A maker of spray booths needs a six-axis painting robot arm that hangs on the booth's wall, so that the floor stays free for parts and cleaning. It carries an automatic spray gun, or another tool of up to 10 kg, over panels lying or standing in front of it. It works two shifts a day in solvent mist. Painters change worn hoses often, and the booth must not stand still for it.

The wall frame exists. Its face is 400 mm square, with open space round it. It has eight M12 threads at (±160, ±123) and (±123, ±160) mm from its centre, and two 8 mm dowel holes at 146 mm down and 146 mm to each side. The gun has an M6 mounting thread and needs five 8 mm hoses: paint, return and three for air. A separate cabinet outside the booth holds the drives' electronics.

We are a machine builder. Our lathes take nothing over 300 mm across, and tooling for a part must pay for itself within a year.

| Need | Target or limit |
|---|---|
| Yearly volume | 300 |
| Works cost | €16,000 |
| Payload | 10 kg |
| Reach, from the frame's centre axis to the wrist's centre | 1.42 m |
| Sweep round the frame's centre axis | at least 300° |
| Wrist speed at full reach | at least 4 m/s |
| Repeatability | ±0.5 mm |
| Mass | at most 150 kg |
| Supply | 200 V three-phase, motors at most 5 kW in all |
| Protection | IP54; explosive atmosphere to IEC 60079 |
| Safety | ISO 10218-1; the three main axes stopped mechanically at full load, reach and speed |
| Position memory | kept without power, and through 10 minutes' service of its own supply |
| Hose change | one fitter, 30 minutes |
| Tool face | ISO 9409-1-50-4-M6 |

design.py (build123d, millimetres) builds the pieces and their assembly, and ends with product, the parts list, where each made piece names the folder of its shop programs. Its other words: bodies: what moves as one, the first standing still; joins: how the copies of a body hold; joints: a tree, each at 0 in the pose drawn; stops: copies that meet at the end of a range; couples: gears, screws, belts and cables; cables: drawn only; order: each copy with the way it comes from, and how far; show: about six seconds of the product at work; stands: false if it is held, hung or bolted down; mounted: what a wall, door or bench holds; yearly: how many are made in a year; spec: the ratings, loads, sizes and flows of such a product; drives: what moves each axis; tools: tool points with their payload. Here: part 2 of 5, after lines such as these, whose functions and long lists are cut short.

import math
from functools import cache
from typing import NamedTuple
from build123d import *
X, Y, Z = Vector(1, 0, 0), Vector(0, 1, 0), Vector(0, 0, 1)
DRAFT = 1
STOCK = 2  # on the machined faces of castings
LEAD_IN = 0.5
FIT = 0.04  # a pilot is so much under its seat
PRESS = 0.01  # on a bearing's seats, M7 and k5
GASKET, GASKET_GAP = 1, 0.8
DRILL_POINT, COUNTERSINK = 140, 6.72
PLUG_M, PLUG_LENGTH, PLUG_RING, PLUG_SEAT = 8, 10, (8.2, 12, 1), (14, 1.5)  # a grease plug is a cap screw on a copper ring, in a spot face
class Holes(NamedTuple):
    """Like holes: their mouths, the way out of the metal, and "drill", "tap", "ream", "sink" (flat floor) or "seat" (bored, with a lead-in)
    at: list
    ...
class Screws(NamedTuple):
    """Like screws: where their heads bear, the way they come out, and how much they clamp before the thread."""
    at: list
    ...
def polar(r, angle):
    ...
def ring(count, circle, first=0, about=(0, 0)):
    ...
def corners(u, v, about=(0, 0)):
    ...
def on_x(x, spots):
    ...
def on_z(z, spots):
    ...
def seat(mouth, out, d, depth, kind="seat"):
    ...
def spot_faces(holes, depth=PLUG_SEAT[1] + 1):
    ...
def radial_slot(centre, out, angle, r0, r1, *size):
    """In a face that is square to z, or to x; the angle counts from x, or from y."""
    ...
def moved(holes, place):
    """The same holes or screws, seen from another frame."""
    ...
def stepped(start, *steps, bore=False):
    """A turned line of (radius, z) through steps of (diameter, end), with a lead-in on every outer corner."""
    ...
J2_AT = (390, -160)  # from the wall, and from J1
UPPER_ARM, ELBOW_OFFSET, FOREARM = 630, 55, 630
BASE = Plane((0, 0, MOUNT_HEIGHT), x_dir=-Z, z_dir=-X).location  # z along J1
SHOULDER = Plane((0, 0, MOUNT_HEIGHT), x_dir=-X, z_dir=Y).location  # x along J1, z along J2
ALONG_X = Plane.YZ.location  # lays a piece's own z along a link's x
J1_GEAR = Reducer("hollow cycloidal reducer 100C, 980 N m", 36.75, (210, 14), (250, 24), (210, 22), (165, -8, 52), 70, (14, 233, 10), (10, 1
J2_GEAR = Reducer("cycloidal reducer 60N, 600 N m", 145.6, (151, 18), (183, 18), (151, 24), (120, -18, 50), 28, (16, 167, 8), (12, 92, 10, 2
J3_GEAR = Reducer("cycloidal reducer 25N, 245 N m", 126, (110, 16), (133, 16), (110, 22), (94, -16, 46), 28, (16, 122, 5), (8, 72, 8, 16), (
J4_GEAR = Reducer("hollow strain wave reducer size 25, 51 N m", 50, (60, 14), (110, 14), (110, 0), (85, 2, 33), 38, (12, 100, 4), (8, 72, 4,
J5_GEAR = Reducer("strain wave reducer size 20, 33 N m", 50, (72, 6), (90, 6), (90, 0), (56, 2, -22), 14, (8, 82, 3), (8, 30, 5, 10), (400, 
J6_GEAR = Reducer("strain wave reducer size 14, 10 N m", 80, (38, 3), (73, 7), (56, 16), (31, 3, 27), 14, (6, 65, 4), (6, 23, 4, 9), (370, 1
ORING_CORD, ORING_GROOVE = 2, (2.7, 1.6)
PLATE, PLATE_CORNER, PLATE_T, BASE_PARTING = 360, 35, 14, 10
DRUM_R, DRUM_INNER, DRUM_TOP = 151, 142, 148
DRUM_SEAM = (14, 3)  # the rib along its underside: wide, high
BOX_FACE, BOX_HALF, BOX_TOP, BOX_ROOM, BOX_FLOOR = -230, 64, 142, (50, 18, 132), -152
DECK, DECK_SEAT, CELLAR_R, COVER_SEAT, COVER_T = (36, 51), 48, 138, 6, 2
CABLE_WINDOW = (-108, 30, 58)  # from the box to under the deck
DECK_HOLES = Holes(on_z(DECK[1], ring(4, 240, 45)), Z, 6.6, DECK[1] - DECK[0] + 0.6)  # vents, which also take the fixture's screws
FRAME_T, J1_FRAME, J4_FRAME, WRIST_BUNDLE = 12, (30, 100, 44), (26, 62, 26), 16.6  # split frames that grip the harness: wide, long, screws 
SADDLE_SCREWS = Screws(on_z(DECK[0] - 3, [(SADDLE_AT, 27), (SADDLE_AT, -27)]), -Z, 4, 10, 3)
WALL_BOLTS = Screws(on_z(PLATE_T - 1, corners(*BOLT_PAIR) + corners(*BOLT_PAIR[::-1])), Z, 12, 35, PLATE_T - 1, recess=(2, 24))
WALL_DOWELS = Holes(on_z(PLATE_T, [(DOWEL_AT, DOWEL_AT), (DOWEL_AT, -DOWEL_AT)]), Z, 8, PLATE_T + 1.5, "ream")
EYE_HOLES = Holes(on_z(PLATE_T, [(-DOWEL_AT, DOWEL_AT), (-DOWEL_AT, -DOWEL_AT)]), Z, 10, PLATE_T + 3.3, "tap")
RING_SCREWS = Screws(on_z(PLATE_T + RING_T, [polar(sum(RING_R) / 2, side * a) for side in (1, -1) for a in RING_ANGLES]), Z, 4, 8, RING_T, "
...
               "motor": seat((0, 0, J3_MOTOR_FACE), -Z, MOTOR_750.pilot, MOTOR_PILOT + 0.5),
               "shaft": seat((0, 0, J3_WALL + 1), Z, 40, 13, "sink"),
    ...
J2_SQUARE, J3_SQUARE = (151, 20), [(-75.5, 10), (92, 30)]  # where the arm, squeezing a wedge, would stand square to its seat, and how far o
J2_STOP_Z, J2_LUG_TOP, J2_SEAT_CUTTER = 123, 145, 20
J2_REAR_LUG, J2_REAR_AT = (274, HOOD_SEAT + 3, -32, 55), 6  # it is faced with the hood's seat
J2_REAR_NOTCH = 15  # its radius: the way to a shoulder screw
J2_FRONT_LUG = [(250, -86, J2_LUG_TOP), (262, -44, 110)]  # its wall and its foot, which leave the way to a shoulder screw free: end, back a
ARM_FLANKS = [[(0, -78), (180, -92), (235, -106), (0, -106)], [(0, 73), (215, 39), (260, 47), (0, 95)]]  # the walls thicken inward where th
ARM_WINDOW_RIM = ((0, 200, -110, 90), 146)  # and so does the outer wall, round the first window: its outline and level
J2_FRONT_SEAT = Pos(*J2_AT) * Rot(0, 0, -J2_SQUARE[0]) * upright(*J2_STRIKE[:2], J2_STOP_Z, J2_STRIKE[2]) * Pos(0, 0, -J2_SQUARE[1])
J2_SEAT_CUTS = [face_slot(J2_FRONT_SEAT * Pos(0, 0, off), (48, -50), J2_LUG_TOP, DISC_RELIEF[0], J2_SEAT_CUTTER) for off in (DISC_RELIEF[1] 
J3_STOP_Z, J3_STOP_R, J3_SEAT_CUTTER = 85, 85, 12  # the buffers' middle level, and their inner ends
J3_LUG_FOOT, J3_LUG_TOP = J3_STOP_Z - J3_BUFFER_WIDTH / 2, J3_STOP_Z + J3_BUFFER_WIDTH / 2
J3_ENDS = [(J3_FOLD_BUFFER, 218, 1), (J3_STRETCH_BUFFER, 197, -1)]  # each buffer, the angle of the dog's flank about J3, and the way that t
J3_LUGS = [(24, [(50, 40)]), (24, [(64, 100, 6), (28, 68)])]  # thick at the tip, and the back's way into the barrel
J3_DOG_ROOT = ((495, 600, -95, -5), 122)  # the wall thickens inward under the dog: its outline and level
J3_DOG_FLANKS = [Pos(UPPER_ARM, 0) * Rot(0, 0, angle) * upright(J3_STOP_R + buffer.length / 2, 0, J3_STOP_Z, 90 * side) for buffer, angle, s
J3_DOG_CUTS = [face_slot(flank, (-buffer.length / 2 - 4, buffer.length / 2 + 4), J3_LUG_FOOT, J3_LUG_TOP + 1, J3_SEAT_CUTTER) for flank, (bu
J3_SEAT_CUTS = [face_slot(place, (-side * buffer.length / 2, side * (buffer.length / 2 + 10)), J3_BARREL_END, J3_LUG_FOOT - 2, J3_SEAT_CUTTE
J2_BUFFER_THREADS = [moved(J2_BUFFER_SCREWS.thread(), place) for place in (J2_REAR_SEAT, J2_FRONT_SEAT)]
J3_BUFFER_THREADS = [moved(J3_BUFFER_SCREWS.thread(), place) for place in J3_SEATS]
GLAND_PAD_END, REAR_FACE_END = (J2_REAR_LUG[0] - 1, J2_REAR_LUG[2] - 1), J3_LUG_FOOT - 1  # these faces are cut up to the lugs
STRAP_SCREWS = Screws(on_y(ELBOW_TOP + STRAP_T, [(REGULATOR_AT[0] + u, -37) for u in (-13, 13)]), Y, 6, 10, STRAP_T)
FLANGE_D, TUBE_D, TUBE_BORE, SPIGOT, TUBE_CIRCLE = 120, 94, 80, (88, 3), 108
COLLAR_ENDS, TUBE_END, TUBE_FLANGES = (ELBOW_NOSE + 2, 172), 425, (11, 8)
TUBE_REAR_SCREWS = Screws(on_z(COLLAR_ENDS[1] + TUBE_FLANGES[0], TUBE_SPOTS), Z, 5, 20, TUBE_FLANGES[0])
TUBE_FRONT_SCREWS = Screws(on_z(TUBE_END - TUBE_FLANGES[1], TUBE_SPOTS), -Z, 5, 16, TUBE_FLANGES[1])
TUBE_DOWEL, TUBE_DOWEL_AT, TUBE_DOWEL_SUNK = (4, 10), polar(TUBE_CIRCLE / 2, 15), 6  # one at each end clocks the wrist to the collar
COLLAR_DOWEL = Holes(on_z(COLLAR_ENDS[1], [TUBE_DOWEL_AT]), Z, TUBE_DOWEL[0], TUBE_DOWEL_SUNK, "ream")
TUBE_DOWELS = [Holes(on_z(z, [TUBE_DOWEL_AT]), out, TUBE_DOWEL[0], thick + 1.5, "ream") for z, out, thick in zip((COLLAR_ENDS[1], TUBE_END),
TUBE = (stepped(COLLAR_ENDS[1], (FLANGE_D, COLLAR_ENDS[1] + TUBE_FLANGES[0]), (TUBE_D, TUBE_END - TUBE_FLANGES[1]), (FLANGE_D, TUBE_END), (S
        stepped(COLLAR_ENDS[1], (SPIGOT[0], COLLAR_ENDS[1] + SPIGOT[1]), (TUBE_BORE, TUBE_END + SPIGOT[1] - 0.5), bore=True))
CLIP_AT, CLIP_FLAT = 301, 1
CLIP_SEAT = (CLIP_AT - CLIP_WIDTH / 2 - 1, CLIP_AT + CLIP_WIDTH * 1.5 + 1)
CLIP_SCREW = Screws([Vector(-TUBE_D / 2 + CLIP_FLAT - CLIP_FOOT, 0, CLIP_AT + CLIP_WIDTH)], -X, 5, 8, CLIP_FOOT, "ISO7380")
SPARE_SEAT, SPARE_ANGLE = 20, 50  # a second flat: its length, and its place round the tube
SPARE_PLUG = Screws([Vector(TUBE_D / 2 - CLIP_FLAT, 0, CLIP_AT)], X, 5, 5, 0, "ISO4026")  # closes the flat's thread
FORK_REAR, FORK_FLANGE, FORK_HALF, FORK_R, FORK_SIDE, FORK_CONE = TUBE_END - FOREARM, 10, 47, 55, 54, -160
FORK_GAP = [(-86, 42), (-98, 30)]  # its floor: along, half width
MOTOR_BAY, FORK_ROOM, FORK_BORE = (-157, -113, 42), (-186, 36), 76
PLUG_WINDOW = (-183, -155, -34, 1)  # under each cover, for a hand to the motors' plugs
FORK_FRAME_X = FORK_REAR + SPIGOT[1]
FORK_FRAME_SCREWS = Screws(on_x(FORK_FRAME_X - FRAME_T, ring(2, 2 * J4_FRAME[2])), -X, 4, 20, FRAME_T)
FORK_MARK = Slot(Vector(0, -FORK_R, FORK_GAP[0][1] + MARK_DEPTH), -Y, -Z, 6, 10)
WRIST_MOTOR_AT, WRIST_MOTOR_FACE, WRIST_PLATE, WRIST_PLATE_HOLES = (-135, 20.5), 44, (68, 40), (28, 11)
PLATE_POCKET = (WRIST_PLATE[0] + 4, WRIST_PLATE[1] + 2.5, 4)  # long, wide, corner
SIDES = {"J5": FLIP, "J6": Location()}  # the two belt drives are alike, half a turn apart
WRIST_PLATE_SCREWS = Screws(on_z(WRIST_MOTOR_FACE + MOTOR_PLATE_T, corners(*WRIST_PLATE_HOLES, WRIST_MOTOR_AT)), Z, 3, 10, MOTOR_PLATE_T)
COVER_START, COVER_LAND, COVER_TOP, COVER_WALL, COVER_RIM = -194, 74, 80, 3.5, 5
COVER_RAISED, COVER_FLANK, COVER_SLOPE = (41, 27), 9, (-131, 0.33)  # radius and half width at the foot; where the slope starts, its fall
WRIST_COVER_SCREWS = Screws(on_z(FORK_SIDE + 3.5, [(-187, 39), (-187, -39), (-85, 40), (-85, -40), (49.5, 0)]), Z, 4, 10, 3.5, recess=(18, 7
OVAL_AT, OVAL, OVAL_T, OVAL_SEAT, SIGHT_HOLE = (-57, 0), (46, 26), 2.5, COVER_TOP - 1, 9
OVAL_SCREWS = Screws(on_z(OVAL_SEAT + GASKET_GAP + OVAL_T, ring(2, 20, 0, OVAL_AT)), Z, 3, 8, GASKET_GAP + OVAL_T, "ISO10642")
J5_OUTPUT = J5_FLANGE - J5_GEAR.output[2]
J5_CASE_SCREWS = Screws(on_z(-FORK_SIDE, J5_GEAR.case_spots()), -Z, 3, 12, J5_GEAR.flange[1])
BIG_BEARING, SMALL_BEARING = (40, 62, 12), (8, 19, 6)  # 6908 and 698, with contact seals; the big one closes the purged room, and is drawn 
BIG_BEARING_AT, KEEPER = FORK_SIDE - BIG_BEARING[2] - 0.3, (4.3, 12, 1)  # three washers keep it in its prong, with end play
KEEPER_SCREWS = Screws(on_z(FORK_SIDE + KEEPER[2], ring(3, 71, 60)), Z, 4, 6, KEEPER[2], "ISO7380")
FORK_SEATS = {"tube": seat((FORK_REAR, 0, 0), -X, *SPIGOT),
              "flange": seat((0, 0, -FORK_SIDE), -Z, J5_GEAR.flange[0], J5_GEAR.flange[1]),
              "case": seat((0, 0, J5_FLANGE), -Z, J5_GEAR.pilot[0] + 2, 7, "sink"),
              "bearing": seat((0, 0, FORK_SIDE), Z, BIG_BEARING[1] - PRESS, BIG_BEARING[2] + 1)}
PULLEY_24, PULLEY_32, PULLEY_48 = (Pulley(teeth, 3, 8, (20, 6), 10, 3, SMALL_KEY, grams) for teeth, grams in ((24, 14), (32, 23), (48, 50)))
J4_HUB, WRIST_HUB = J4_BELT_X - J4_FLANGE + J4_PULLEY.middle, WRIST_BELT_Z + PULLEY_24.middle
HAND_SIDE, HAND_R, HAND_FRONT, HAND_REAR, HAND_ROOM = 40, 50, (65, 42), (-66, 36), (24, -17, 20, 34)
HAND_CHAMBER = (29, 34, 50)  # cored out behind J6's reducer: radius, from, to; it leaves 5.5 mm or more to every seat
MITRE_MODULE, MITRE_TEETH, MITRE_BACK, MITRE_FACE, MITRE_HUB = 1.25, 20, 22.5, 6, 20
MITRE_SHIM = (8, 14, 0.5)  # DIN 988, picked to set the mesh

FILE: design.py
CARTRIDGE_ENDS, CARTRIDGE_FLANGE, CARTRIDGE_D = (MITRE_BACK + MITRE_SHIM[2] + 1, FORK_SIDE), (60, 32, 37), 40
# The mitre gears' room is closed by a lip seal on the cross shaft, and by O rings on both cartridges and under both reducers.
# It is filled to three quarters, and breathes through the rear bearings into the closed cap
SHAFT_SEAL, SEAL_WEB = (8, 16, 7), (13, 3)  # the seal stops on a web: its bore and thickness
SHAFT_SEAL_AT = CARTRIDGE_ENDS[0] + SMALL_BEARING[2] + 1
SEAL_STOP = SHAFT_SEAL_AT + SHAFT_SEAL[2]
CARTRIDGE = (stepped(CARTRIDGE_ENDS[0], (CARTRIDGE_D - FIT, CARTRIDGE_FLANGE[1]), CARTRIDGE_FLANGE[::2], (45, BIG_BEARING_AT), (BIG_BEARING[0] + PRESS, FORK_SIDE)),
             stepped(CARTRIDGE_ENDS[0], (SMALL_BEARING[1] - PRESS, CARTRIDGE_ENDS[0] + SMALL_BEARING[2]), (SHAFT_SEAL[1], SEAL_STOP), (SEAL_WEB[0], SEAL_STOP + SEAL_WEB[1]),
                     (SHAFT_SEAL[1], FORK_SIDE - SMALL_BEARING[2]), (SMALL_BEARING[1] - PRESS, FORK_SIDE), bore=True))
CARTRIDGE_O_RING, CARTRIDGE_O_RING_AT, J6_O_RING = CARTRIDGE_D - 2 * ORING_CORD, 27.5, 50
CARTRIDGE_GROOVE = (CARTRIDGE_D - 2 * ORING_GROOVE[1], [CARTRIDGE_O_RING_AT + way * ORING_GROOVE[0] / 2 for way in (-1, 1)])  # root, ends
CARTRIDGE_SCREWS = Screws(on_z(CARTRIDGE_FLANGE[2], ring(4, 52, 45)), Z, 3, 10, CARTRIDGE_FLANGE[2] - CARTRIDGE_FLANGE[1])
SHAFT_D, CLIP_GROOVE, E_CLIP = 8, (7, 0.95), (14, 0.9)  # DIN 6799
CLIP_GROOVES = (CARTRIDGE_ENDS[0] - CLIP_GROOVE[1], CARTRIDGE_ENDS[1])
CROSS_SHAFT, INPUT_SHAFT = (10, WRIST_HUB), (-76, 59)  # ends, from the wrist centre outward through their cartridges
MITRE_SCREW_AT, MITRE_KEY_AT = 19, 17
CROSS_KEYS, INPUT_KEYS = (MITRE_KEY_AT, WRIST_HUB - PULLEY_24.key_at), (MITRE_KEY_AT,)
# J6's wave generator is driven by a flat on the input shaft's journal, and drawn against its shoulder by an end screw.
GENERATOR, JOURNAL_D, JOURNAL_FLAT, GENERATOR_WEB = (-2, 16), 6, 0.5, 1.5  # its ends, from the reducer's flange
JOURNAL_SHOULDER = -HAND_FRONT[0] - GENERATOR[0]
GENERATOR_SCREW = Screws(on_z(INPUT_SHAFT[0] - 0.3 - GENERATOR_WEB, [(0, 0)]), -Z, 3, 8, 0.3 + GENERATOR_WEB, recess=(4,))
REAR_CARTRIDGE = Plane((0, 0, 0), x_dir=Z, z_dir=-X).location
J5_OUTPUT_SCREWS = Screws(on_z(J5_OUTPUT + 6, J5_GEAR.output_spots()), Z, 5, 14, 6)
J6_CASE_SCREWS = Screws(on_x(HAND_FRONT[0] + J6_GEAR.flange[1], J6_GEAR.case_spots()), X, 4, 14, J6_GEAR.flange[1])
HAND_CAP, HAND_CAP_PLATE, HAND_CAP_WALL = [(34, 6), (33, 18), (28, 24)], (72, 6), 4  # along its own z, from its rim
HAND_CAP_SCREWS = Screws(on_z(HAND_CAP_PLATE[1] - 1, corners(29, 29)), Z, 4, 12, HAND_CAP_PLATE[1] - 1 + GASKET_GAP, recess=(2,))
HAND_CAP_AT = REAR_CARTRIDGE * Pos(0, 0, GASKET_GAP - HAND_REAR[0])
# Grease goes in over the mitre gears' mesh, with the outlet ahead of them open; both plugs lie between the fork's prongs
HAND_PORTS = [Holes([Vector(x, y, 0)], Y, PLUG_M, depth, "tap") for x, y, depth in ((-12, 44.5, 27), (24, 40.5, 28))]
HAND_PORT_SEATS = [spot_faces(holes, 7) for holes in HAND_PORTS]
HAND_MARKS = {"J5": radial_slot((0, 0, HAND_SIDE), Z, -90, 43, 54), "J6": radial_slot((HAND_FRONT[0], 0, 0), X, 180, 39, 46)}
HAND_SEATS = {"J5 output": seat((0, 0, -HAND_SIDE), -Z, J5_GEAR.output[0], HAND_SIDE + J5_OUTPUT),
              "screw face": seat((0, 0, HAND_ROOM[1] + 1), Z, CARTRIDGE_D - 1, 4, "sink"),
              "side flange": seat((0, 0, HAND_SIDE), Z, CARTRIDGE_FLANGE[0] + 1, HAND_SIDE - CARTRIDGE_FLANGE[1], "sink"),
              "side": seat((0, 0, CARTRIDGE_FLANGE[1]), Z, CARTRIDGE_D, 13),
              "rear flange": seat((HAND_REAR[0], 0, 0), -X, CARTRIDGE_FLANGE[0] + 1, -HAND_REAR[0] - CARTRIDGE_FLANGE[1], "sink"),
              "rear": seat((-CARTRIDGE_FLANGE[1], 0, 0), -X, CARTRIDGE_D, 20),
              "J6 case": seat((HAND_FRONT[0], 0, 0), X, J6_GEAR.pilot[0], 6)}

# ---------------------------------------------------------------- Tool flange (ISO 9409-1-50-4-M6), bracket and gun
J6_OUTPUT, TOOL_FACE, TOOL_PILOT = HAND_FRONT[0] + J6_GEAR.output[2], 105, (31.5, 6)
FLANGE_REAR, FLANGE_BORE, FLANGE_SINK = J6_OUTPUT - 3, 12, (4.2, 7.5)  # the screws' heads lie under the pilot's floor
TOOL_FLANGE = (stepped(FLANGE_REAR, (63, TOOL_FACE)), stepped(FLANGE_REAR, (J6_GEAR.output[0], J6_OUTPUT), (FLANGE_BORE, TOOL_FACE - TOOL_PILOT[1]), (TOOL_PILOT[0], TOOL_FACE), bore=True))
FLANGE_HEADS = TOOL_FACE - TOOL_PILOT[1] - FLANGE_SINK[0]
FLANGE_SCREWS = Screws(on_z(FLANGE_HEADS, J6_GEAR.output_spots()), Z, 4, 10, FLANGE_HEADS - J6_OUTPUT, recess=FLANGE_SINK)
TOOL_MARK = radial_slot((0, 0, TOOL_FACE), Z, 180, 31, 36, 8)  # a stepped key reaches from it to the housing's
BRACKET_T, BRACKET_BEND, BRACKET_HALF, BRACKET_FOOT, BLADE_Z, BLADE_TIP = 5, 4, 28, 33, -35, (233, 9)
BRACKET_NECK = 21  # half the bend's width: it passes the fork at the ends of J5's range
BLADE_HOLES = [(132, 26), (159, 22), (183, 18), (203, 13), (219, 9)]
BRACKET_EARTH_SCREW = EARTH_SCREW._replace(at=[Vector(TOOL_FACE + BRACKET_T + EARTH_TAG, 0, 0)], out=X)
BRACKET_SCREWS = Screws(on_z(TOOL_FACE + BRACKET_T, ring(4, 50, 45)), Z, 6, 14, BRACKET_T)
TOOL_DOWEL = Holes(on_z(TOOL_FACE, [(0, 25)]), Z, 6, 7, "ream")
GUN_SCREW = Screws([Vector(BLADE_TIP[0], 0, BLADE_Z)], -Z, 6, 14, BRACKET_T)
GUN_ANGLE, GUN_LUG = -58, (11, 25)  # from its axis to the screw, and to the blade
GUN = Pos(BLADE_TIP[0], 0, BLADE_Z + BRACKET_T + GUN_LUG[1]) * Rot(0, 0, GUN_ANGLE) * Pos(0, GUN_LUG[0]) * ALONG_X  # it sprays along its own z
GUN_BODY = [(17, -34), (18, -33), (18, -6), (20, -4), (20, 20), (17, 25)]
GUN_KNOB = [(13, -64), (15, -62), (15, -41), (17.5, -40), (17.5, -34)]
GUN_AIR_CAP = [(17, 25), (17, 35), (14, 38), (9, 39), (4, 44)]
GUN_PORTS = {"paint": [((21, 0, 10), X), ((-21, 0, 10), -X)], "air": [((7, -21, 12), -Y), ((7, 21, 2), Y), ((-7, 21, -16), Y)]}
ELBOW_FITTINGS = {"paint": (14, 24), "air": (9, 17)}  # out from the port, and up to the hose
HOSE_GRIP, HOSE_CIRCLE, HOSE_TWIST, TIE = 6, 13.8, (-162, 10), (1, 3.5)  # the bundle's first turn and its twist from stop to stop


# ================================================================ Features
def outline(points, radius=0):
    """A sketch through corners (u, v) or (u, v, radius)."""
    with BuildSketch() as sketch:
        with BuildLine():
            Polyline(*[p[:2] for p in points], close=True)
        make_face()
        for u, v, *own in points:
            if r := (own[0] if own else radius):
                fillet(sketch.vertices().sort_by_distance((u, v, 0))[0], r)
    face = sketch.face()
    return face if face.normal_at().Z > 0 else -face


def inset(face, by):
    shrunk = Face(face.outer_wire().offset_2d(-by, kind=Kind.INTERSECTION))
    return shrunk if shrunk.normal_at().Z > 0 else -shrunk


def rectangle(u0, u1, v0, v1, radius=0):
    return outline([(u0, v0), (u1, v0), (u1, v1), (u0, v1)], radius)


def disc(r, at=(0, 0)):
    return Pos(*at) * Face(Wire.make_circle(r))


def slot_outline(length, width, at=(0, 0)):
    with BuildSketch() as sketch:
        with Locations(at):
            SlotOverall(length, width)
    return sketch.face()


def turned(outside, inside=None):
    """A solid of revolution about z between two lines of (radius, z); solid to the axis if there is no inside."""
    back = inside[::-1] if inside else [(0, outside[-1][1]), (0, outside[0][1])]
    points = [p for k, p in enumerate(outside + back) if p != (outside + back)[k - 1]]
    with BuildPart() as solid:
        revolve(Plane.XZ * outline(points), Axis.Z)
    return solid.part


def rod(r, z0, z1, at=(0, 0)):
    return Pos(*at, min(z0, z1)) * Solid.make_cylinder(r, abs(z1 - z0))


def prism(face, z0, z1):
    return Solid.extrude(Pos(0, 0, z0) * face, Z * (z1 - z0))


def block(size, z0, z1, radius):
    return prism(rectangle(-size[0] / 2, size[0] / 2, -size[1] / 2, size[1] / 2, radius), z0, z1)


def drafted(face, parting, *ends, draft=DRAFT):
    """An outline drawn with draft from the parting plane to one or two levels."""
    with BuildPart() as solid:
        for end in ends:
            extrude(Pos(0, 0, parting) * (face if end > parting else -face), abs(end - parting), taper=draft)
    return solid.part


def trim(*planes):
    """Cuts away what lies outside planes given as (point, normal)."""
    for point, normal in planes:
        split(bisect_by=Plane(point, z_dir=normal), keep=Keep.BOTTOM)


def cut(*groups, place=Location()):
    """Takes holes and seats out of the piece that is being built."""
    tools = []
    for holes in groups:
        r, core = holes.d / 2, holes.drill_d / 2
        line = {"seat": [(r + LEAD_IN, 0), (r, -LEAD_IN)]}.get(holes.kind, [(r, 0)]) + [(r, -holes.depth)]
        if holes.kind in ("drill", "tap", "ream") and holes.d < GLAND_M:
            line += [(core, -holes.depth), (core, -holes.drilled), (0, -holes.drilled - core / math.tan(math.radians(DRILL_POINT / 2)))]
        tool = turned([(line[0][0], 0.5 * (holes.kind != "sink")), *line])
        tools += [place * Plane(p, z_dir=holes.out).location * tool for p in holes.at]
    add(tools, mode=Mode.SUBTRACT)


def cut_slots(*slots):
    """Takes slots out of the piece that is being built."""
    add([Plane(s.at, x_dir=s.along, z_dir=s.out) * prism(slot_outline(s.length + s.width, s.width, (s.length / 2, 0)), -s.depth, 0.5) for s in slots], mode=Mode.SUBTRACT)


def make_key(key, play=0.02):
    """Lies along z, with its back on x = 0."""
    with BuildPart() as piece:
        extrude(Plane.ZY * slot_outline(key.length - play, key.side - play), key.side, dir=X)
    return piece.part


def key_place(key, d, z):
    """In a shaft of diameter d along z."""
    return Pos(d / 2 - key.in_shaft, 0, z)


def keyseat(key, d, z):
    return key_place(key, d, z) * make_key(key, 0)


def keyway(key, d, z0, z1):
    return prism(rectangle(0, d / 2 + key.in_hub, -(key.side + FIT) / 2, (key.side + FIT) / 2), z0, z1)


def flat(points, plane=Plane.XY):
    return [tuple(plane.to_local_coords(p))[:2] for p in points]


# ================================================================ Base
def lid_outline(start=BOX_FACE + 0.5, half=LID_HALF, arc=LID_ARC, corner=3):
    """Straight along the box's top and sides, and hollow round the turntable."""
    with BuildSketch() as sketch:
        add(rectangle(start, -DRUM_R, -half, half))
        Circle(arc, mode=Mode.SUBTRACT)
        fillet([v for v in sketch.vertices() if abs(v.Y) > 1], corner)
    return sketch.face()


def lid_window():
    return lid_outline(BOX_FACE + LID_LAND[0], BOX_ROOM[0] - 2, LID_ARC + LID_LAND[1], 6)


@cache
def base_outside():
    with BuildPart() as body:
        add(drafted(rectangle(-PLATE / 2, PLATE / 2, -PLATE / 2, PLATE / 2, PLATE_CORNER), BASE_PARTING, -STOCK, PLATE_T))
        add(drafted(disc(DRUM_R), BASE_PARTING, DRUM_TOP + STOCK))
        add(drafted(rectangle(DRUM_INNER, DRUM_R + DRUM_SEAM[1], -DRUM_SEAM[0] / 2, DRUM_SEAM[0] / 2, 3), BASE_PARTING, DRUM_TOP + STOCK))
        with BuildPart() as box:
            add(drafted(rectangle(BOX_FACE - 2 * STOCK, -DRUM_INNER + 20, -BOX_HALF, BOX_HALF, 3), BASE_PARTING, BOX_TOP))
            fillet(box.faces().sort_by(Axis.Z)[-1].edges(), 0.5)
        add(drafted(lid_outline(BOX_FACE - 1), BOX_TOP - 1, LID_SEAT + STOCK))
    return body.part


def stop_lug():
    """A wedge, so that the dog meets it with its whole width."""
    tip, (narrow, wide), foot, top = STOP_LUG
    side = [(-tip, narrow / 2, 2), (-DRUM_INNER, wide / 2), (-DRUM_INNER - 2, wide / 2)]
    return prism(outline(side + [(x, -y, *r) for x, y, *r in side[::-1]]), foot, top)


@cache
def base_room():
    half, low, high = BOX_ROOM
    with BuildPart() as room:
        add(turned([(CELLAR_R, -10), (CELLAR_R, DECK[0], 5), (27, DECK[0]), (27, DECK[1]), (DRUM_INNER, DECK[1], 5), (DRUM_INNER, DRUM_TOP + 10)]))
        add(ALONG_X * prism(rectangle(-half, half, low, high, 6), BOX_FACE - 10, BOX_FLOOR))
        add(ALONG_X * prism(rectangle(-CABLE_WINDOW[1], CABLE_WINDOW[1], low, CABLE_WINDOW[2], 6), BOX_FLOOR, CABLE_WINDOW[0]))
        add([ALONG_X * rod(6, BOX_FLOOR, BOARD_SEAT - STOCK, (p.Y, p.Z)) for p in BOARD_SCREWS.at + EARTH_SCREW.at], mode=Mode.SUBTRACT)
        add(prism(lid_window(), high - 8, LID_SEAT + 10))
        add(stop_lug(), mode=Mode.SUBTRACT)
    return room.part


def make_base():
    with BuildPart() as base:
        add(base_outside())
        add(base_room(), mode=Mode.SUBTRACT)
        trim(((0, 0, 0), -Z), ((0, 0, DRUM_TOP), Z), ((BOX_FACE, 0, 0), -X))
        add(prism(rectangle(BOX_FACE, -DRUM_R - 5, -BOX_HALF, BOX_HALF), LID_SEAT, DRUM_TOP), mode=Mode.SUBTRACT)
        cut(*BASE_SEATS.values(), BOSS_FACES, DECK_HOLES)
        cut(WALL_BOLTS.sink(), WALL_BOLTS.clear(), WALL_DOWELS, EYE_HOLES, RING_SCREWS.thread(PLATE_T), COVER_SCREWS.thread(), J1_CARRIER_SCREWS.sink(), J1_CARRIER_SCREWS.clear())
        cut(SADDLE_SCREWS.thread(), PANEL_SCREWS.thread(), LID_SCREWS.thread(), BOARD_SCREWS.thread(), EARTH_SCREW.thread())
        cut_slots(BASE_MARK)
    return base.part


def turntable_outside():
    low, boss, bore = TABLE_FLOOR[0], TABLE_CEILING - STOCK, J1_GEAR.pilot[0] / 2 - STOCK
    return turned(TABLE_OUTSIDE, [(bore, J1_FLANGE - STOCK), (bore - 1, low, 4), (TABLE_BOSS_R + low - boss, low), (TABLE_BOSS_R, boss), (0, boss), (0, TABLE_TOP + STOCK)])

def turntable_room():
    low, high = TABLE_CEILING - STOCK, TABLE_FLOOR[1]
    with BuildPart() as room:
        add(turned([(22, low), (23, high), (TABLE_WELL, high, 4), (TABLE_WELL + 1, TABLE_TOP + STOCK)]))
        add([drafted(disc(FRAME_BOSS / 2, spot), high, J1_FRAME_Z) for spot in flat(J1_FRAME_SCREWS.at)], mode=Mode.SUBTRACT)
    return room.part


def motor_pocket():
    half = MOTOR_POCKET[0] / 2
    return Pos(*J1_MOTOR_AT) * rectangle(-half, half, -half, half, MOTOR_POCKET[1])


J1_CASE_THREADS = J1_CASE_SCREWS.thread()._replace(at=on_z(J1_FLANGE, J1_GEAR.case_spots()))
TABLE_THREADS = moved(DISC_SCREWS.thread(), BASE.inverse() * SHOULDER)
TABLE_DOWEL_HOLES = Holes(on_z(TABLE_TOP, TABLE_DOWELS), Z, DOWEL, DOWEL_HOLE, "ream")


def make_turntable():
    with BuildPart() as table:
        add(turntable_outside())
        add(turntable_room(), mode=Mode.SUBTRACT)
        trim(((0, 0, J1_FLANGE), -Z), ((0, 0, TABLE_TOP), Z))
        add([prism(motor_pocket(), J1_MOTOR_FACE, TABLE_TOP), prism(disc(DISC_R) - disc(TABLE_SKIRT[0]), J1_FLANGE, TABLE_SKIRT[1])], mode=Mode.SUBTRACT)
        cut(*TABLE_SEATS.values(), spot_faces(J1_PORTS))
        cut(J1_CASE_THREADS, J1_MOTOR_SCREWS.thread(), TABLE_THREADS, TABLE_DOWEL_HOLES, J1_PORTS, J1_FRAME_SCREWS.thread())
        cut_slots(TABLE_MARK)
    return table.part


# ================================================================ Shoulder
def roof_planes(wall=0):
    """The sloping roof that hood and shoulder share, and its two bevels."""
    up = Vector(1, ROOF_SLOPE, 0).normalized()
    planes = [(Vector(ROOF_AT, 0, side - way * ROOF_BEVEL), (up + Z * way).normalized()) for side, way in zip(SHOULDER_SIDES, (-1, 1))]
    return [(p - n * wall, n) for p, n in [(Vector(ROOF_AT, 0, 0), up), *planes]]


def corner_planes(wall=0):
    normals = [Vector(0, b[1] - a[1], a[0] - b[0]).normalized() for a, b in REAR_CORNERS]
    return [(Vector(0, *a) - n * wall, n) for (a, _), n in zip(REAR_CORNERS, normals)]


def teardrop(r, tail, tail_r, waist=CAP_WAIST):
    """The J2 cap's outline: the barrel's circle, drawn out to a tail toward the base."""
    big, small = Vector(*J2_AT), Vector(*tail)
    span, heading = (small - big).length, math.degrees(math.atan2(tail[1] - J2_AT[1], tail[0] - J2_AT[0]))
    top = Vector(*polar(1, heading - math.degrees(math.acos((r - tail_r) / span))))
    swing = math.degrees(math.acos(((r + waist) ** 2 + span ** 2 - (tail_r + waist) ** 2) / (2 * (r + waist) * span)))
    hollow = big + Vector(*polar(r + waist, heading + swing))
    a, b, c, d = big + top * r, small + top * tail_r, small + (hollow - small).normalized() * tail_r, big + (hollow - big).normalized() * r
    with BuildLine() as line:
        Line(a, b)
        ThreePointArc(b, small + Vector(*polar(tail_r, heading)), c)
        ThreePointArc(c, hollow + ((c + d) / 2 - hollow).normalized() * waist, d)
        ThreePointArc(d, big - Vector(*polar(r, heading)), a)
    return Face(line.wire())


def sector(r, angles, about):
    """A low pad on a barrel: a wedge from its axis."""
    with BuildLine() as line:
        Polyline(polar(r, angles[1]), (0, 0), polar(r, angles[0]))
        ThreePointArc(polar(r, angles[0]), polar(r, sum(angles) / 2), polar(r, angles[1]))
    face = Pos(*about) * Face(line.wire())
    return face if face.normal_at().Z > 0 else -face


def j2_front_lug(end, back, top):
    """It grows from the disc, and has its slanted seat toward the arm."""
    a, b = ((J2_FRONT_SEAT * Pos(x, 0, STOCK + 1)).position for x in (0, 1))
    start = TABLE_TOP - STOCK - 1
    front = [(x, a.Y + (x - a.X) * (b.Y - a.Y) / (b.X - a.X)) for x in (start, end)]
    return drafted(outline([*front, (end, back), (start, back)], 3), SHOULDER_SIDES[1] - 4, top)


@cache
def shoulder_outside():
    near, far = SHOULDER_SIDES
    lean = math.tan(math.radians(DRAFT))
    with BuildPart() as body:
        with BuildPart() as trunk:
            add(drafted(outline(SHOULDER_SIDE), 0, near, far))
            trim(*roof_planes()[1:], *corner_planes())
            creases = [e for e in trunk.edges() if e.center().X > 380 and e.center().Y < HOOD_END - 5 and abs(e.tangent_at().dot(Vector(ROOF_SLOPE, -1, 0).normalized())) > 0.99 and abs(e.center().Z) > 5]
            fillet(creases, 8)
        barrel = drafted(disc(BARREL_R, J2_AT), 0, CAP_SEAT - STOCK, BARREL_END + STOCK)
        add(barrel)
        fillet(new_edges(trunk.part, barrel, combined=body.part), 3)
        with BuildPart():
            add(ALONG_X * turned([(DISC_R, TABLE_TOP - STOCK), (DISC_R, DISC_FACE - 8), (DISC_R - 1.5, DISC_FACE - 4.5), (DISC_R - 7, DISC_FACE + 1)]))
            trim(*[((DISC_FACE, 0, 0), (1, 0, way * lean)) for way in (1, -1)])
        add(drafted(sector(BARREL_R + MARK_PAD[0], MARK_PAD[2], J2_AT), 0, BARREL_END + STOCK) & prism(rectangle(J2_AT[0], 600, -300, 0), -1, 100))
        add(drafted(teardrop(CAP_SECTIONS[0][1] - 0.5, *CAP_SECTIONS[0][2:]), near + 4, CAP_SEAT - STOCK))
        add(drafted(outline(NEAR_PAD), near + 4, -PAD_FACE, draft=5))
        add(drafted(outline(FAR_PAD), far - 4, PAD_FACE + STOCK))
        add([drafted(rectangle(*J2_REAR_LUG, 3), far - 4, J2_LUG_TOP), *[j2_front_lug(*part) for part in J2_FRONT_LUG]])
        add(ALONG_X * rod(J2_REAR_NOTCH, *J2_REAR_LUG[:2], (0, J2_LUG_TOP + 1)), mode=Mode.SUBTRACT)
        add(Pos(*POCKET_AT) * turned([(POCKET_D / 2, -PAD_FACE - 1), (POCKET_D / 2 - 1.5, POCKET_DEPTH - PAD_FACE, POCKET_BLEND)]), mode=Mode.SUBTRACT)
        for y, z in HOOD_EARS:
            ear = rectangle(HOOD_SEAT - 20, HOOD_SEAT + 3, y - EAR_R - 10 * (z == 0), y + EAR_R, 3)
            add(drafted(ear, 0, -EAR_R, EAR_R) if z == 0 else drafted(ear, far - 4, z + EAR_R))
    return body.part


@cache
def shoulder_room():
    near, far = SHOULDER_SIDES
    with BuildPart() as room:
        add(prism(outline(SHOULDER_ROOM), near + SHOULDER_WALL, far - SHOULDER_WALL))
        trim(*corner_planes(SHOULDER_WALL))
        for side, way in zip(SHOULDER_SIDES, (1, -1)):
            loft([Pos(0, 0, side + way * wall) * rectangle(*pad, 8) for pad, wall in zip(STEP_PAD, (SHOULDER_WALL, STEP_WALL))], ruled=True, mode=Mode.SUBTRACT)
        add([rod(BARREL_R, J2_MOTOR_FACE - STOCK, far, J2_AT), rod(POCKET_D / 2 + SHOULDER_WALL, near, POCKET_DEPTH + SHOULDER_WALL - PAD_FACE, POCKET_AT),
             ALONG_X * rod(EAR_R + 3, HOOD_SEAT - 20, HOOD_SEAT + 30, HOOD_BOSS), rod(8, near, near + 13, CAP_SECTIONS[0][2])], mode=Mode.SUBTRACT)
        add(Pos(*J2_AT) * turned([(CAP_OPENING, CAP_SEAT - 10), (CAP_OPENING, CAP_SEAT + 14), (BARREL_ROOM, CAP_SEAT + 26), (BARREL_ROOM - 2, J2_MOTOR_FACE - STOCK), (19, J2_MOTOR_FACE - STOCK),
                                  (19, J2_WALL), (J2_GEAR.pilot[0] / 2 - STOCK, J2_WALL), (J2_GEAR.pilot[0] / 2 - STOCK, J2_FLANGE + STOCK),
                                  (J2_GEAR.flange[0] / 2 - STOCK, J2_FLANGE + STOCK), (J2_GEAR.flange[0] / 2 - STOCK, BARREL_END + 10)]))
        add(prism(rectangle(*TAIL_WINDOW, 10), CAP_SEAT - 10, near + STEP_WALL))
        add([prism(inset(outline(FAR_PAD, 0), 12), far - STEP_WALL, PAD_FACE - 10), rod(13, PAD_FACE - 10, PAD_FACE + 10, POCKET_AT)])
    return room.part


def make_shoulder():
    with BuildPart() as shoulder:
        add(shoulder_outside())
        add(shoulder_room(), mode=Mode.SUBTRACT)
        trim(((TABLE_TOP, 0, 0), -X))
        add(ALONG_X * prism(rectangle(HOOD_END + 1, 200, -150, 150), HOOD_SEAT, HOOD_SEAT + 10), mode=Mode.SUBTRACT)
        add([prism(teardrop(BARREL_R + 2, CAP_SECTIONS[0][2], CAP_SECTIONS[0][3] + 1), CAP_SEAT - 5, CAP_SEAT), rod(BARREL_R + 5, BARREL_END, BARREL_END + 5, J2_AT),
             prism(outline(FAR_PAD) - rectangle(GLAND_PAD_END[0], HOOD_SEAT, GLAND_PAD_END[1], 99), PAD_FACE, PAD_FACE + 5) - prism(rectangle(0, DISC_FACE + 2, -99, 99), 0, 200)], mode=Mode.SUBTRACT)
        cut(*SHOULDER_SEATS.values())
        cut(DISC_SCREWS.sink(), DISC_SCREWS.clear(), DISC_DOWEL, HOOD_SCREWS.thread(), J2_CAP_SCREWS.thread(), J2_MOTOR_SCREWS.thread(), J2_CASE_SCREWS.thread(), J2_PORT, SHOULDER_GLAND)
        cut_slots(SHOULDER_MARK, DISC_SLOT, *J2_SEAT_CUTS)
        cut(*J2_BUFFER_THREADS)
    return shoulder.part


def hood_plan(wall=0):
    (near, _), (a, b), (c, d) = SHOULDER_SIDES, *REAR_CORNERS
    plan = outline([(HOOD_END + 2.5, near), a, b, c, d, (HOOD_END + 2.5, d[1])], 0)
    return inset(plan, wall) if wall else plan


def hood_shape(wall=0):
    (x0, y0), (x1, y1) = REAR_BEVEL
    bevel = Vector(y1 - y0, x0 - x1, 0).normalized()
    with BuildPart() as shape:
        add(ALONG_X * drafted(hood_plan(wall), HOOD_RIM - STOCK, ROOF_AT + 40))
        trim(*roof_planes(wall), (Vector(x0, y0, 0) - bevel * wall, bevel))
        fillet([e for e in shape.edges() if e.center().X > HOOD_RIM and e.bounding_box().max.Y > HOOD_END + 20], 6 if wall else 8)
    return shape.part


def hood_ears():
    return [outline([(y + u, z + v) for u, v in ([(-14, -EAR_R), (EAR_R, -EAR_R), (EAR_R, EAR_R), (-14, EAR_R)] if z == 0 else [(-EAR_R, -13), (EAR_R, -13), (EAR_R, EAR_R), (-EAR_R, EAR_R)])], 3) for y, z in HOOD_EARS]


@cache
def hood_outside():
    with BuildPart() as body:
        add(hood_shape())
        add([ALONG_X * drafted(ear, HOOD_RIM - STOCK, HOOD_RIM + EAR_T + 1) for ear in hood_ears()])
    return body.part


def hood_room():
    with BuildPart() as room:
        add(hood_shape(HOOD_WALL))
        add(ALONG_X * drafted(disc(EAR_R + 6, HOOD_BOSS), ROOF_AT, HOOD_RIM - 2 * STOCK), mode=Mode.SUBTRACT)
    return room.part


HOOD_SINKS = [HOOD_SCREWS._replace(at=spots, recess=(height,)).sink() for spots, height in ((HOOD_SCREWS.at[:-1], 2), (HOOD_SCREWS.at[-1:], 62))]


def make_hood():
    with BuildPart() as hood:
        add(hood_outside())
        add(hood_room(), mode=Mode.SUBTRACT)
        trim(((HOOD_RIM, 0, 0), -X))
        cut(*HOOD_SINKS, HOOD_SCREWS.clear())
    return hood.part


def cap_shape(wall=0):
    with BuildPart() as shape:
        last = len(CAP_SECTIONS) - 1
        loft([Pos(0, 0, z + wall * k / last) * teardrop(r - wall * (1 + 0.15 * k / last), tail, tail_r - wall, CAP_WAIST + wall) for k, (z, r, tail, tail_r) in enumerate(CAP_SECTIONS)], ruled=True)
    return shape.part


def j2_cap_room():
    with BuildPart() as room:
        add(cap_shape(CAP_WALL))
        add([drafted(disc(15, spot), CAP_SECTIONS[-1][0], CAP_SEAT + 2 * STOCK) for spot in flat(J2_CAP_SCREWS.at)], mode=Mode.SUBTRACT)
    return room.part


def make_j2_cap():
    with BuildPart() as cap:
        add(cap_shape())
        add(j2_cap_room(), mode=Mode.SUBTRACT)
        trim(((0, 0, CAP_SEAT - GASKET_GAP), Z))
        cut(J2_CAP_SCREWS.sink(), J2_CAP_SCREWS.clear())
    return cap.part


# ================================================================ Upper arm
def arm_section(x, y0, y1, z0, z1, wall=0):
    """A bevelled box section, with a slight ridge on the parting line and a trough in its outer face."""
    (u, v), lean = (b - 0.6 * wall for b in ARM_BEVEL), math.tan(math.radians(2 * DRAFT))
    y0, y1, z0, z1, r = y0 + wall, y1 - wall, z0 + wall, z1 - wall, 5
    low, high = lean * (ARM_PARTING - z0 - v), lean * (z1 - v - ARM_PARTING)
    middle, (wide, deep) = (y0 + y1) / 2, ARM_TROUGH
    trough = [(middle + wide / 2, z1, 20), (middle, z1 - deep, 40), (middle - wide / 2, z1, 20)]
    points = [(y1, ARM_PARTING, 0), (y1 - high, z1 - v), (y1 - u, z1), *trough, (y0 + u, z1), (y0 + high, z1 - v), (y0, ARM_PARTING, 0), (y0 + low, z0 + v), (y0 + u, z0), (y1 - u, z0), (y1 - low, z0 + v)]
    return Plane.YZ.offset(x) * outline(points, r)


def j3_dog():
    """As cast, with stock on both flanks."""
    plan = [(flank * Pos(end * buffer.length / 2, 0, STOCK + 0.5)).position for flank, (buffer, *_) in zip(J3_DOG_FLANKS, J3_ENDS) for end in (-1, 1)]
    return drafted(outline(flat(plan), 3), J3_DOG_ROOT[1], J3_LUG_FOOT)


@cache
def arm_outside():
    with BuildPart() as body:
        loft([arm_section(*row) for row in ARM_ROWS])
        for x, r, inner, outer, *_ in ARM_HUBS:
            add(Pos(x, 0) * turned([(r - 1, inner - STOCK), (r, ARM_PARTING), (r - 0.5, outer - 20), (r - 13, outer)]))
        add(j3_dog())
        for recess, _ in ARM_SEATS:
            (x, _, mouth), r = recess.at[0], recess.d / 2 - STOCK
            add(Pos(x, 0) * turned([(r, mouth - 2 * STOCK), (r - 1, mouth + recess.depth - STOCK)]), mode=Mode.SUBTRACT)
    return body.part


def arm_window(at, size):
    return Pos(*at) * rectangle(-size[0] / 2, size[0] / 2, -size[1] / 2, size[1] / 2, 8)


@cache
def arm_room():
    with BuildPart() as room:
        loft([arm_section(*row, ARM_WALL) for row in ARM_ROWS])
        add([rod(r - 4, 0, 200, (x, 0)) for x, r, *_ in ARM_HUBS], mode=Mode.SUBTRACT)
        add([place * Pos(CLIP_WIDTH / 2, 0) * block(CONDUIT_PAD, -25, 0, CONDUIT_PAD[2]) for place in CONDUIT_CLIPS], mode=Mode.SUBTRACT)
        add([prism(outline(flank), 0, 200) for flank in ARM_FLANKS], mode=Mode.SUBTRACT)
        add([prism(rectangle(*ARM_WINDOW_RIM[0]), ARM_WINDOW_RIM[1], 200), prism(rectangle(*J3_DOG_ROOT[0], 10), 0, J3_DOG_ROOT[1])], mode=Mode.SUBTRACT)
        add([prism(arm_window(*window), ARM_PARTING, 182) for window in ARM_WINDOWS])
        add([Pos(x, 0) * turned([(well - 2.5, floor, 5), (well, outer + 1)]) for x, _, _, outer, well, floor in ARM_HUBS])
    return room.part


ARM_FLATS = [p + X * CLIP_WIDTH / 2 for p in ARM_CLIPS] + [ARM_EARTH]
ARM_THREADS = [screw.thread(ARM_WALL) for screw in (*ARM_CLIP_SCREWS, ARM_EARTH_SCREW)] + [screw.thread() for screw in CONDUIT_SCREWS]


def make_upper_arm():
    with BuildPart() as arm:
        add(arm_outside())
        add(arm_room(), mode=Mode.SUBTRACT)
        add([rod(r + 1, inner - 5, inner, (x, 0)) for x, r, inner, *_ in ARM_HUBS], mode=Mode.SUBTRACT)
        add([Pos(p) * block(ARM_CLIP_SEAT, 0, 5, ARM_CLIP_SEAT[2]) for p in ARM_FLATS], mode=Mode.SUBTRACT)
        cut(*ARM_SEATS[0], *ARM_SEATS[1], *ARM_THREADS, *map(spot_faces, ARM_PORTS))
        cut(J2_OUTPUT_SCREWS.sink(), J2_OUTPUT_SCREWS.clear(), J3_OUTPUT_SCREWS.sink(), J3_OUTPUT_SCREWS.clear(), *ARM_PORTS)
        cut_slots(*ARM_MARKS, *J3_DOG_CUTS)
    return arm.part


# ================================================================ Elbow
def elbow_section(wall=0, top=ELBOW_TOP + STOCK):
    """Across the forearm, as (y, z); ridged on the parting line."""
    half = ELBOW_SECTION[:-1] + [(top, ELBOW_SECTION[-1][1] + ELBOW_TOP + STOCK - top)]
    ridge = (top > ELBOW_TOP)
    section = outline([(half[0][0] - 1, 0, 0), *[(y, -z) for y, z in half], *[(top + 1, 0, 0)] * ridge, *half[::-1]], 0 if wall else 5)
    return inset(section, wall) if wall else section


def elbow_cone(wall=0):
    return Pos(0, ELBOW_OFFSET) * ALONG_X * turned([(r - wall, x - 0.7 * wall) for r, x in ELBOW_CONE] + [(ELBOW_CONE[-1][0], ELBOW_REAR - 20)])


def frame_lug(x, y, angle, wall, stock=0):
    """Carries one screw of a J4 cable frame: its face is at x, and it runs out from the harness at y to a wall."""
    half = FRAME_BOSS / 2
    return Pos(0, y) * ALONG_X * prism(Rot(0, 0, angle) * rectangle(J4_FRAME[2] - half, wall, -half, half, 3), x - stock, x + FRAME_BOSS)


def j3_lugs():
    """As cast, with stock on their seats. The second reaches out over the rear cover."""
    with BuildPart() as lugs:
        for (square, off), (buffer, angle, side), (thick, back) in zip(J3_SQUARE, J3_ENDS, J3_LUGS):
            face, tip = off - STOCK - 0.5, J3_STOP_R + buffer.length + 2
            plan = [(J3_OPENING, face), (tip, face, 3), (tip, off + thick, 6), *back]
            add(Rot(0, 0, angle + 90 - square) * drafted(outline([(u, side * v, *r) for u, v, *r in plan[::side]]), 60, J3_LUG_TOP))
        add(prism(rectangle(-200, ELBOW_REAR - STOCK, -99, 99), 0, J3_LUG_FOOT), mode=Mode.SUBTRACT)
    return lugs.part


@cache
def elbow_outside():
    with BuildPart() as body:
        add(ALONG_X * prism(elbow_section(), ELBOW_REAR - STOCK, ELBOW_NOSE + STOCK))
        add(elbow_cone(), mode=Mode.INTERSECT)
        box, barrel = body.part, drafted(disc(J3_BARREL_R + 1), 0, J3_CAP_SEAT - STOCK, J3_BARREL_END + STOCK)
        add(barrel)
        fillet(new_edges(box, barrel, combined=body.part), 4)
        add(drafted(sector(J3_BARREL_R + 1 + MARK_PAD[0], (22, 50), (0, 0)), 60, J3_BARREL_END + STOCK))
        add(drafted(disc(23, ELBOW_GLAND_AT), 60, ELBOW_GLAND_FACE + STOCK))
        add(j3_lugs())
    return body.part


@cache
def elbow_room():
    low, high, inner = J4_PADS
    bore, flange = J3_GEAR.pilot[0] / 2 - STOCK, J3_GEAR.flange[0] / 2 - STOCK
    with BuildPart() as room:
        add(ALONG_X * prism(elbow_section(ELBOW_WALL, ELBOW_TOP - ELBOW_ROOF + ELBOW_WALL), ELBOW_REAR - 10, J4_WALL))
        add(elbow_cone(ELBOW_WALL), mode=Mode.INTERSECT)
        add(rod(J3_BARREL_R, J3_MOTOR_FACE - STOCK, 80), mode=Mode.SUBTRACT)
        add([ALONG_X * prism(rectangle(low, high + 20, side * inner, side * 70, 3), J4_PLATE_SEAT - STOCK, J4_WALL + 5) for side in (1, -1)], mode=Mode.SUBTRACT)
        add([frame_lug(*ELBOW_FRAME_AT, angle, 70) for angle in (90, -90)], mode=Mode.SUBTRACT)
        add([ALONG_X * rod(7, ELBOW_REAR - 20, ELBOW_REAR + 18, spot) for spot in flat(REAR_SCREWS.at, Plane.YZ)], mode=Mode.SUBTRACT)
        add(turned([(J3_OPENING, J3_CAP_SEAT - 10), (J3_OPENING, J3_CAP_SEAT + 14), (J3_ROOM, J3_CAP_SEAT + 21), (J3_ROOM, J3_MOTOR_FACE - STOCK), (17, J3_MOTOR_FACE - STOCK), (17, J3_WALL),
                    (bore, J3_WALL), (bore, J3_FLANGE + STOCK), (flange, J3_FLANGE + STOCK), (flange, J3_BARREL_END + 10)]))
        nose = J4_GEAR.flange[0] / 2 - STOCK
        add(Pos(0, ELBOW_OFFSET) * ALONG_X * turned([(29, J4_WALL - 5), (29, J4_FLANGE + STOCK), (nose, J4_FLANGE + STOCK), (nose, ELBOW_NOSE + 10)]))
        add(rod(13, 50, ELBOW_GLAND_FACE + 10, ELBOW_GLAND_AT))
    return room.part


def j4_pad_cut():
    low, high, half, corner = J4_PAD_CUT
    return ALONG_X * prism(rectangle(low, high, -half, half, corner), J4_PLATE_SEAT - 2 * STOCK, J4_PLATE_SEAT)

def make_elbow():
    with BuildPart() as elbow:
        add(elbow_outside())
        add(elbow_room(), mode=Mode.SUBTRACT)
        add(prism(rectangle(ELBOW_REAR - 5, ELBOW_REAR, -99, 200), -99, REAR_FACE_END), mode=Mode.SUBTRACT)
        trim(((ELBOW_NOSE, 0, 0), X), ((0, ELBOW_TOP, 0), Y), ((0, 0, J3_CAP_SEAT), -Z), ((0, 0, J3_BARREL_END), Z))
        add([j4_pad_cut(), rod(24, ELBOW_GLAND_FACE, ELBOW_GLAND_FACE + 5, ELBOW_GLAND_AT)], mode=Mode.SUBTRACT)
        cut(*ELBOW_SEATS.values())
        cut(J3_CAP_SCREWS.thread(), J3_MOTOR_SCREWS.thread(), J3_CASE_SCREWS.thread(), J3_PORT, ELBOW_GLAND, REAR_SCREWS.thread(), J4_CASE_SCREWS.thread(), J4_PLATE_SCREWS.thread(),
            ELBOW_FRAME_SCREWS.thread(), TOP_SCREWS.thread(ELBOW_ROOF), STRAP_SCREWS.thread(ELBOW_ROOF))
        cut_slots(ELBOW_MARK, *NOSE_MARKS, *J3_SEAT_CUTS)
        cut(*J3_BUFFER_THREADS)
    return elbow.part


def j3_cap_shape(wall=0):
    with BuildPart() as shape:
        add(turned([(r - wall, z + wall * k / 2) for k, (r, z) in enumerate(J3_CAP)]))
        fillet(shape.edges().filter_by(GeomType.CIRCLE).sort_by(Axis.Z)[:2], 4)
    return shape.part


def j3_cap_room():
    with BuildPart() as room:
        add(j3_cap_shape(CAP_WALL))
        add([drafted(disc(10, spot), J3_CAP[-1][1], J3_CAP_SEAT + 2 * STOCK) for spot in flat(J3_CAP_SCREWS.at)], mode=Mode.SUBTRACT)
    return room.part


def make_j3_cap():
    with BuildPart() as cap:
        add(j3_cap_shape())
        add(j3_cap_room(), mode=Mode.SUBTRACT)
        trim(((0, 0, J3_CAP_SEAT - GASKET_GAP), Z))
        cut(J3_CAP_SCREWS.sink(), J3_CAP_SCREWS.clear())
    return cap.part


def rear_cover_outside():
    with BuildPart() as body:
        add(drafted(elbow_section(0.1, ELBOW_TOP), *REAR_ENDS))
        chamfer(body.faces().sort_by(Axis.Z)[0].edges(), REAR_COVER_BEVEL)
    return ALONG_X * body.part


def rear_cover_room():
    rim, back = REAR_ENDS
    opening = elbow_section(REAR_WALL + 1, ELBOW_TOP) - [disc(9, spot) for spot in flat(REAR_SCREWS.at, Plane.YZ)]
    with BuildPart() as room:
        add(prism(Face(opening.face().outer_wire().offset_2d(-4).offset_2d(4)), back + REAR_WALL, rim))
        fillet(room.faces().sort_by(Axis.Z)[0].edges(), 3)
    return ALONG_X * room.part


def make_rear_cover():
    with BuildPart() as cover:
        add(rear_cover_outside())
        add(rear_cover_room(), mode=Mode.SUBTRACT)
        trim(((ELBOW_REAR - GASKET_GAP, 0, 0), X))
        cut(REAR_SCREWS.sink(), REAR_SCREWS.clear())
    return cover.part


# ================================================================ Forearm and wrist
def clip_flat():
    return rectangle(-TUBE_D, CLIP_FLAT - TUBE_D / 2, -20, 20)


SPARE_THREAD = moved(SPARE_PLUG.thread(7), Rot(0, 0, SPARE_ANGLE))


def make_forearm_tube():
    with BuildPart() as tube:
        add(turned(*TUBE))
        add(prism(clip_flat(), *CLIP_SEAT), mode=Mode.SUBTRACT)
        add(Rot(0, 0, SPARE_ANGLE + 180) * prism(clip_flat(), *[SPARE_PLUG.at[0].Z + way * SPARE_SEAT / 2 for way in (-1, 1)]), mode=Mode.SUBTRACT)
        cut(TUBE_REAR_SCREWS.clear(), TUBE_FRONT_SCREWS.clear(), CLIP_SCREW.thread(7), SPARE_THREAD, *TUBE_DOWELS)
    return tube.part


def fork_outline(start, wall=0):
    """The wrist from the side: a straight neck and a round end."""
    with BuildSketch() as sketch:
        add(rectangle(start + wall, 0, wall - FORK_HALF, FORK_HALF - wall))
        Circle(FORK_R - wall)
        fillet(sketch.vertices().group_by(Axis.X)[1], 30 + wall)
        fillet(sketch.vertices().group_by(Axis.X)[0], 7 - wall / 2)
    return sketch.face()


@cache
def fork_outside():
    flange = FORK_REAR + FORK_FLANGE
    with BuildPart() as body:
        add(drafted(fork_outline(FORK_REAR + 2), 0, -FORK_SIDE - STOCK, FORK_SIDE + STOCK))
        with BuildPart():
            add(ALONG_X * turned([(FLANGE_D / 2 - 1, flange - 1), (FORK_HALF - 1, FORK_CONE)]))
            trim(*[((0, 0, way * (FORK_SIDE + STOCK)), Z * way) for way in (1, -1)])
        add(ALONG_X * turned([(FLANGE_D / 2, FORK_REAR - STOCK), (FLANGE_D / 2, flange - 0.6), (FORK_SIDE - 2, flange)]))
    return body.part


def fork_gap():
    (x0, z0), (x1, z1) = FORK_GAP
    return Plane.XZ * prism(outline([(FORK_R + 10, z0), (x0, z0, 6), (x1, z1, 6), (x1, -z1, 6), (x0, -z0, 6), (FORK_R + 10, -z0)]), -FORK_R - 10, FORK_R + 10)


@cache
def fork_room():
    x0, x1, half = MOTOR_BAY
    with BuildPart() as room:
        add(prism(rectangle(x0, x1, -half, half, 2), -FORK_SIDE - 10, FORK_SIDE + 10))
        add(ALONG_X * prism(rectangle(-half + 1, half - 1, -FORK_ROOM[1], FORK_ROOM[1], 8), FORK_ROOM[0], x0 + 5))
        add(ALONG_X * turned([(FORK_BORE / 2, FORK_REAR - 10), (FORK_BORE / 2, FORK_REAR + FORK_FLANGE), (FORK_ROOM[1] - 2, FORK_ROOM[0] + 1)]))
        add([frame_lug(FORK_FRAME_X, 0, angle, FORK_HALF, STOCK) for angle in (0, 180)], mode=Mode.SUBTRACT)
        add([side * prism(rectangle(*PLUG_WINDOW, 6), 0, FORK_SIDE + 10) for side in SIDES.values()])
        add(fork_gap())
        add([rod(FORK_SEATS["case"].d / 2 - STOCK, -FORK_SIDE - 10, 0), rod(BIG_BEARING[1] / 2 - STOCK, 0, FORK_SIDE + 10)])
    return room.part


def plate_pocket():
    length, width, corner = PLATE_POCKET
    return Pos(*WRIST_MOTOR_AT) * rectangle(-length / 2, length / 2, -width / 2, width / 2, corner)


FORK_THREADS = moved(TUBE_FRONT_SCREWS.thread(), Pos(-FOREARM, 0) * ALONG_X)
FORK_DOWEL = moved(COLLAR_DOWEL._replace(at=on_z(TUBE_END, [TUBE_DOWEL_AT]), out=-Z), Pos(-FOREARM, 0) * ALONG_X)


def make_wrist_fork():
    with BuildPart() as fork:
        add(fork_outside())
        add(fork_room(), mode=Mode.SUBTRACT)
        trim(((FORK_REAR, 0, 0), -X))
        for side in SIDES.values():
            add([side * prism(rectangle(FORK_REAR + FORK_FLANGE, 99, -99, 99), FORK_SIDE, 70), side * prism(plate_pocket(), WRIST_MOTOR_FACE, 70)], mode=Mode.SUBTRACT)
            cut(WRIST_PLATE_SCREWS.thread(), WRIST_COVER_SCREWS.thread(), place=side)
        cut(*FORK_SEATS.values())
        cut(FORK_THREADS, FORK_DOWEL, FORK_FRAME_SCREWS.thread(), J5_CASE_SCREWS.thread(6), KEEPER_SCREWS.thread())
        cut_slots(FORK_MARK)
    return fork.part


def cover_shape(wall=0):
    (r, half), (start, fall) = COVER_RAISED, COVER_SLOPE
    rim, land, top, inward = FORK_SIDE + GASKET_GAP - STOCK, COVER_LAND - wall, COVER_TOP - wall, 0.5 * wall
    slope = Vector(-fall, 0, 1).normalized()
    with BuildPart() as shape:
        add(drafted(fork_outline(COVER_START, COVER_RIM if wall else 0), rim, land))
        fillet(shape.faces().sort_by(Axis.Z)[-1].edges(), 1.5 if wall else 3)
        add(turned([(r - inward, land), (r - inward - COVER_FLANK, top)]))
        add(ALONG_X * prism(outline([(inward - half, land), (half - inward, land), (half - inward - COVER_FLANK, top), (inward + COVER_FLANK - half, top)]), start - 25, 0))
        trim((Vector(start, 0, COVER_TOP) - slope * wall, slope))
    return shape.part


def wrist_cover_room():
    with BuildPart() as room:
        add(cover_shape(COVER_WALL))
        add([drafted(disc(7, spot), COVER_TOP, FORK_SIDE - 2 * STOCK) for spot in flat(WRIST_COVER_SCREWS.at)], mode=Mode.SUBTRACT)
        add(drafted(oval(-4), COVER_TOP, OVAL_SEAT - 8, draft=5), mode=Mode.SUBTRACT)
    return room.part


def oval(more=0):
    return slot_outline(OVAL[0] + more, OVAL[1] + more, OVAL_AT)


SIGHT = Holes(on_z(OVAL_SEAT, [OVAL_AT]), Z, SIGHT_HOLE, 9)  # for the belt tension meter


def make_wrist_cover():
    with BuildPart() as cover:
        add(cover_shape())
        add(wrist_cover_room(), mode=Mode.SUBTRACT)
        trim(((0, 0, FORK_SIDE + GASKET_GAP), -Z))
        add(prism(oval(1), OVAL_SEAT, COVER_TOP + 1), mode=Mode.SUBTRACT)
        cut(WRIST_COVER_SCREWS.sink(), WRIST_COVER_SCREWS.clear(), OVAL_SCREWS.thread(8), SIGHT)
    return cover.part


@cache
def hand_outside():
    with BuildSketch() as side:
        Circle(HAND_R)
        add([rectangle(0, HAND_FRONT[0] + STOCK + 1, -HAND_FRONT[1], HAND_FRONT[1]), rectangle(HAND_REAR[0] - STOCK - 1, 0, -HAND_REAR[1], HAND_REAR[1])])
        fillet([v for v in side.vertices() if abs(v.X) < HAND_R and abs(v.Y) > 1], 6)
    return drafted(side.face(), 0, -HAND_SIDE - STOCK, HAND_SIDE + STOCK)


@cache
def hand_room():
    (r, low, high, way), (wide, start, end) = HAND_ROOM, HAND_CHAMBER
    flange = CARTRIDGE_FLANGE[0] / 2 - STOCK
    with BuildPart() as room:
        add(turned([(r, low), (r, high), (way / 2, high), (way / 2, HAND_SIDE + 10)]))
        add(ALONG_X * turned([(flange, HAND_REAR[0] - 10), (flange, -CARTRIDGE_FLANGE[1] - STOCK), (way / 2 - 1, -CARTRIDGE_FLANGE[1] - STOCK),
                              (way / 2 - 1, start - 1), (wide, start, 5), (wide, end, 5), (way / 2 - 1, end + 1), (way / 2 - 1, HAND_FRONT[0] + 10)]))
    return room.part
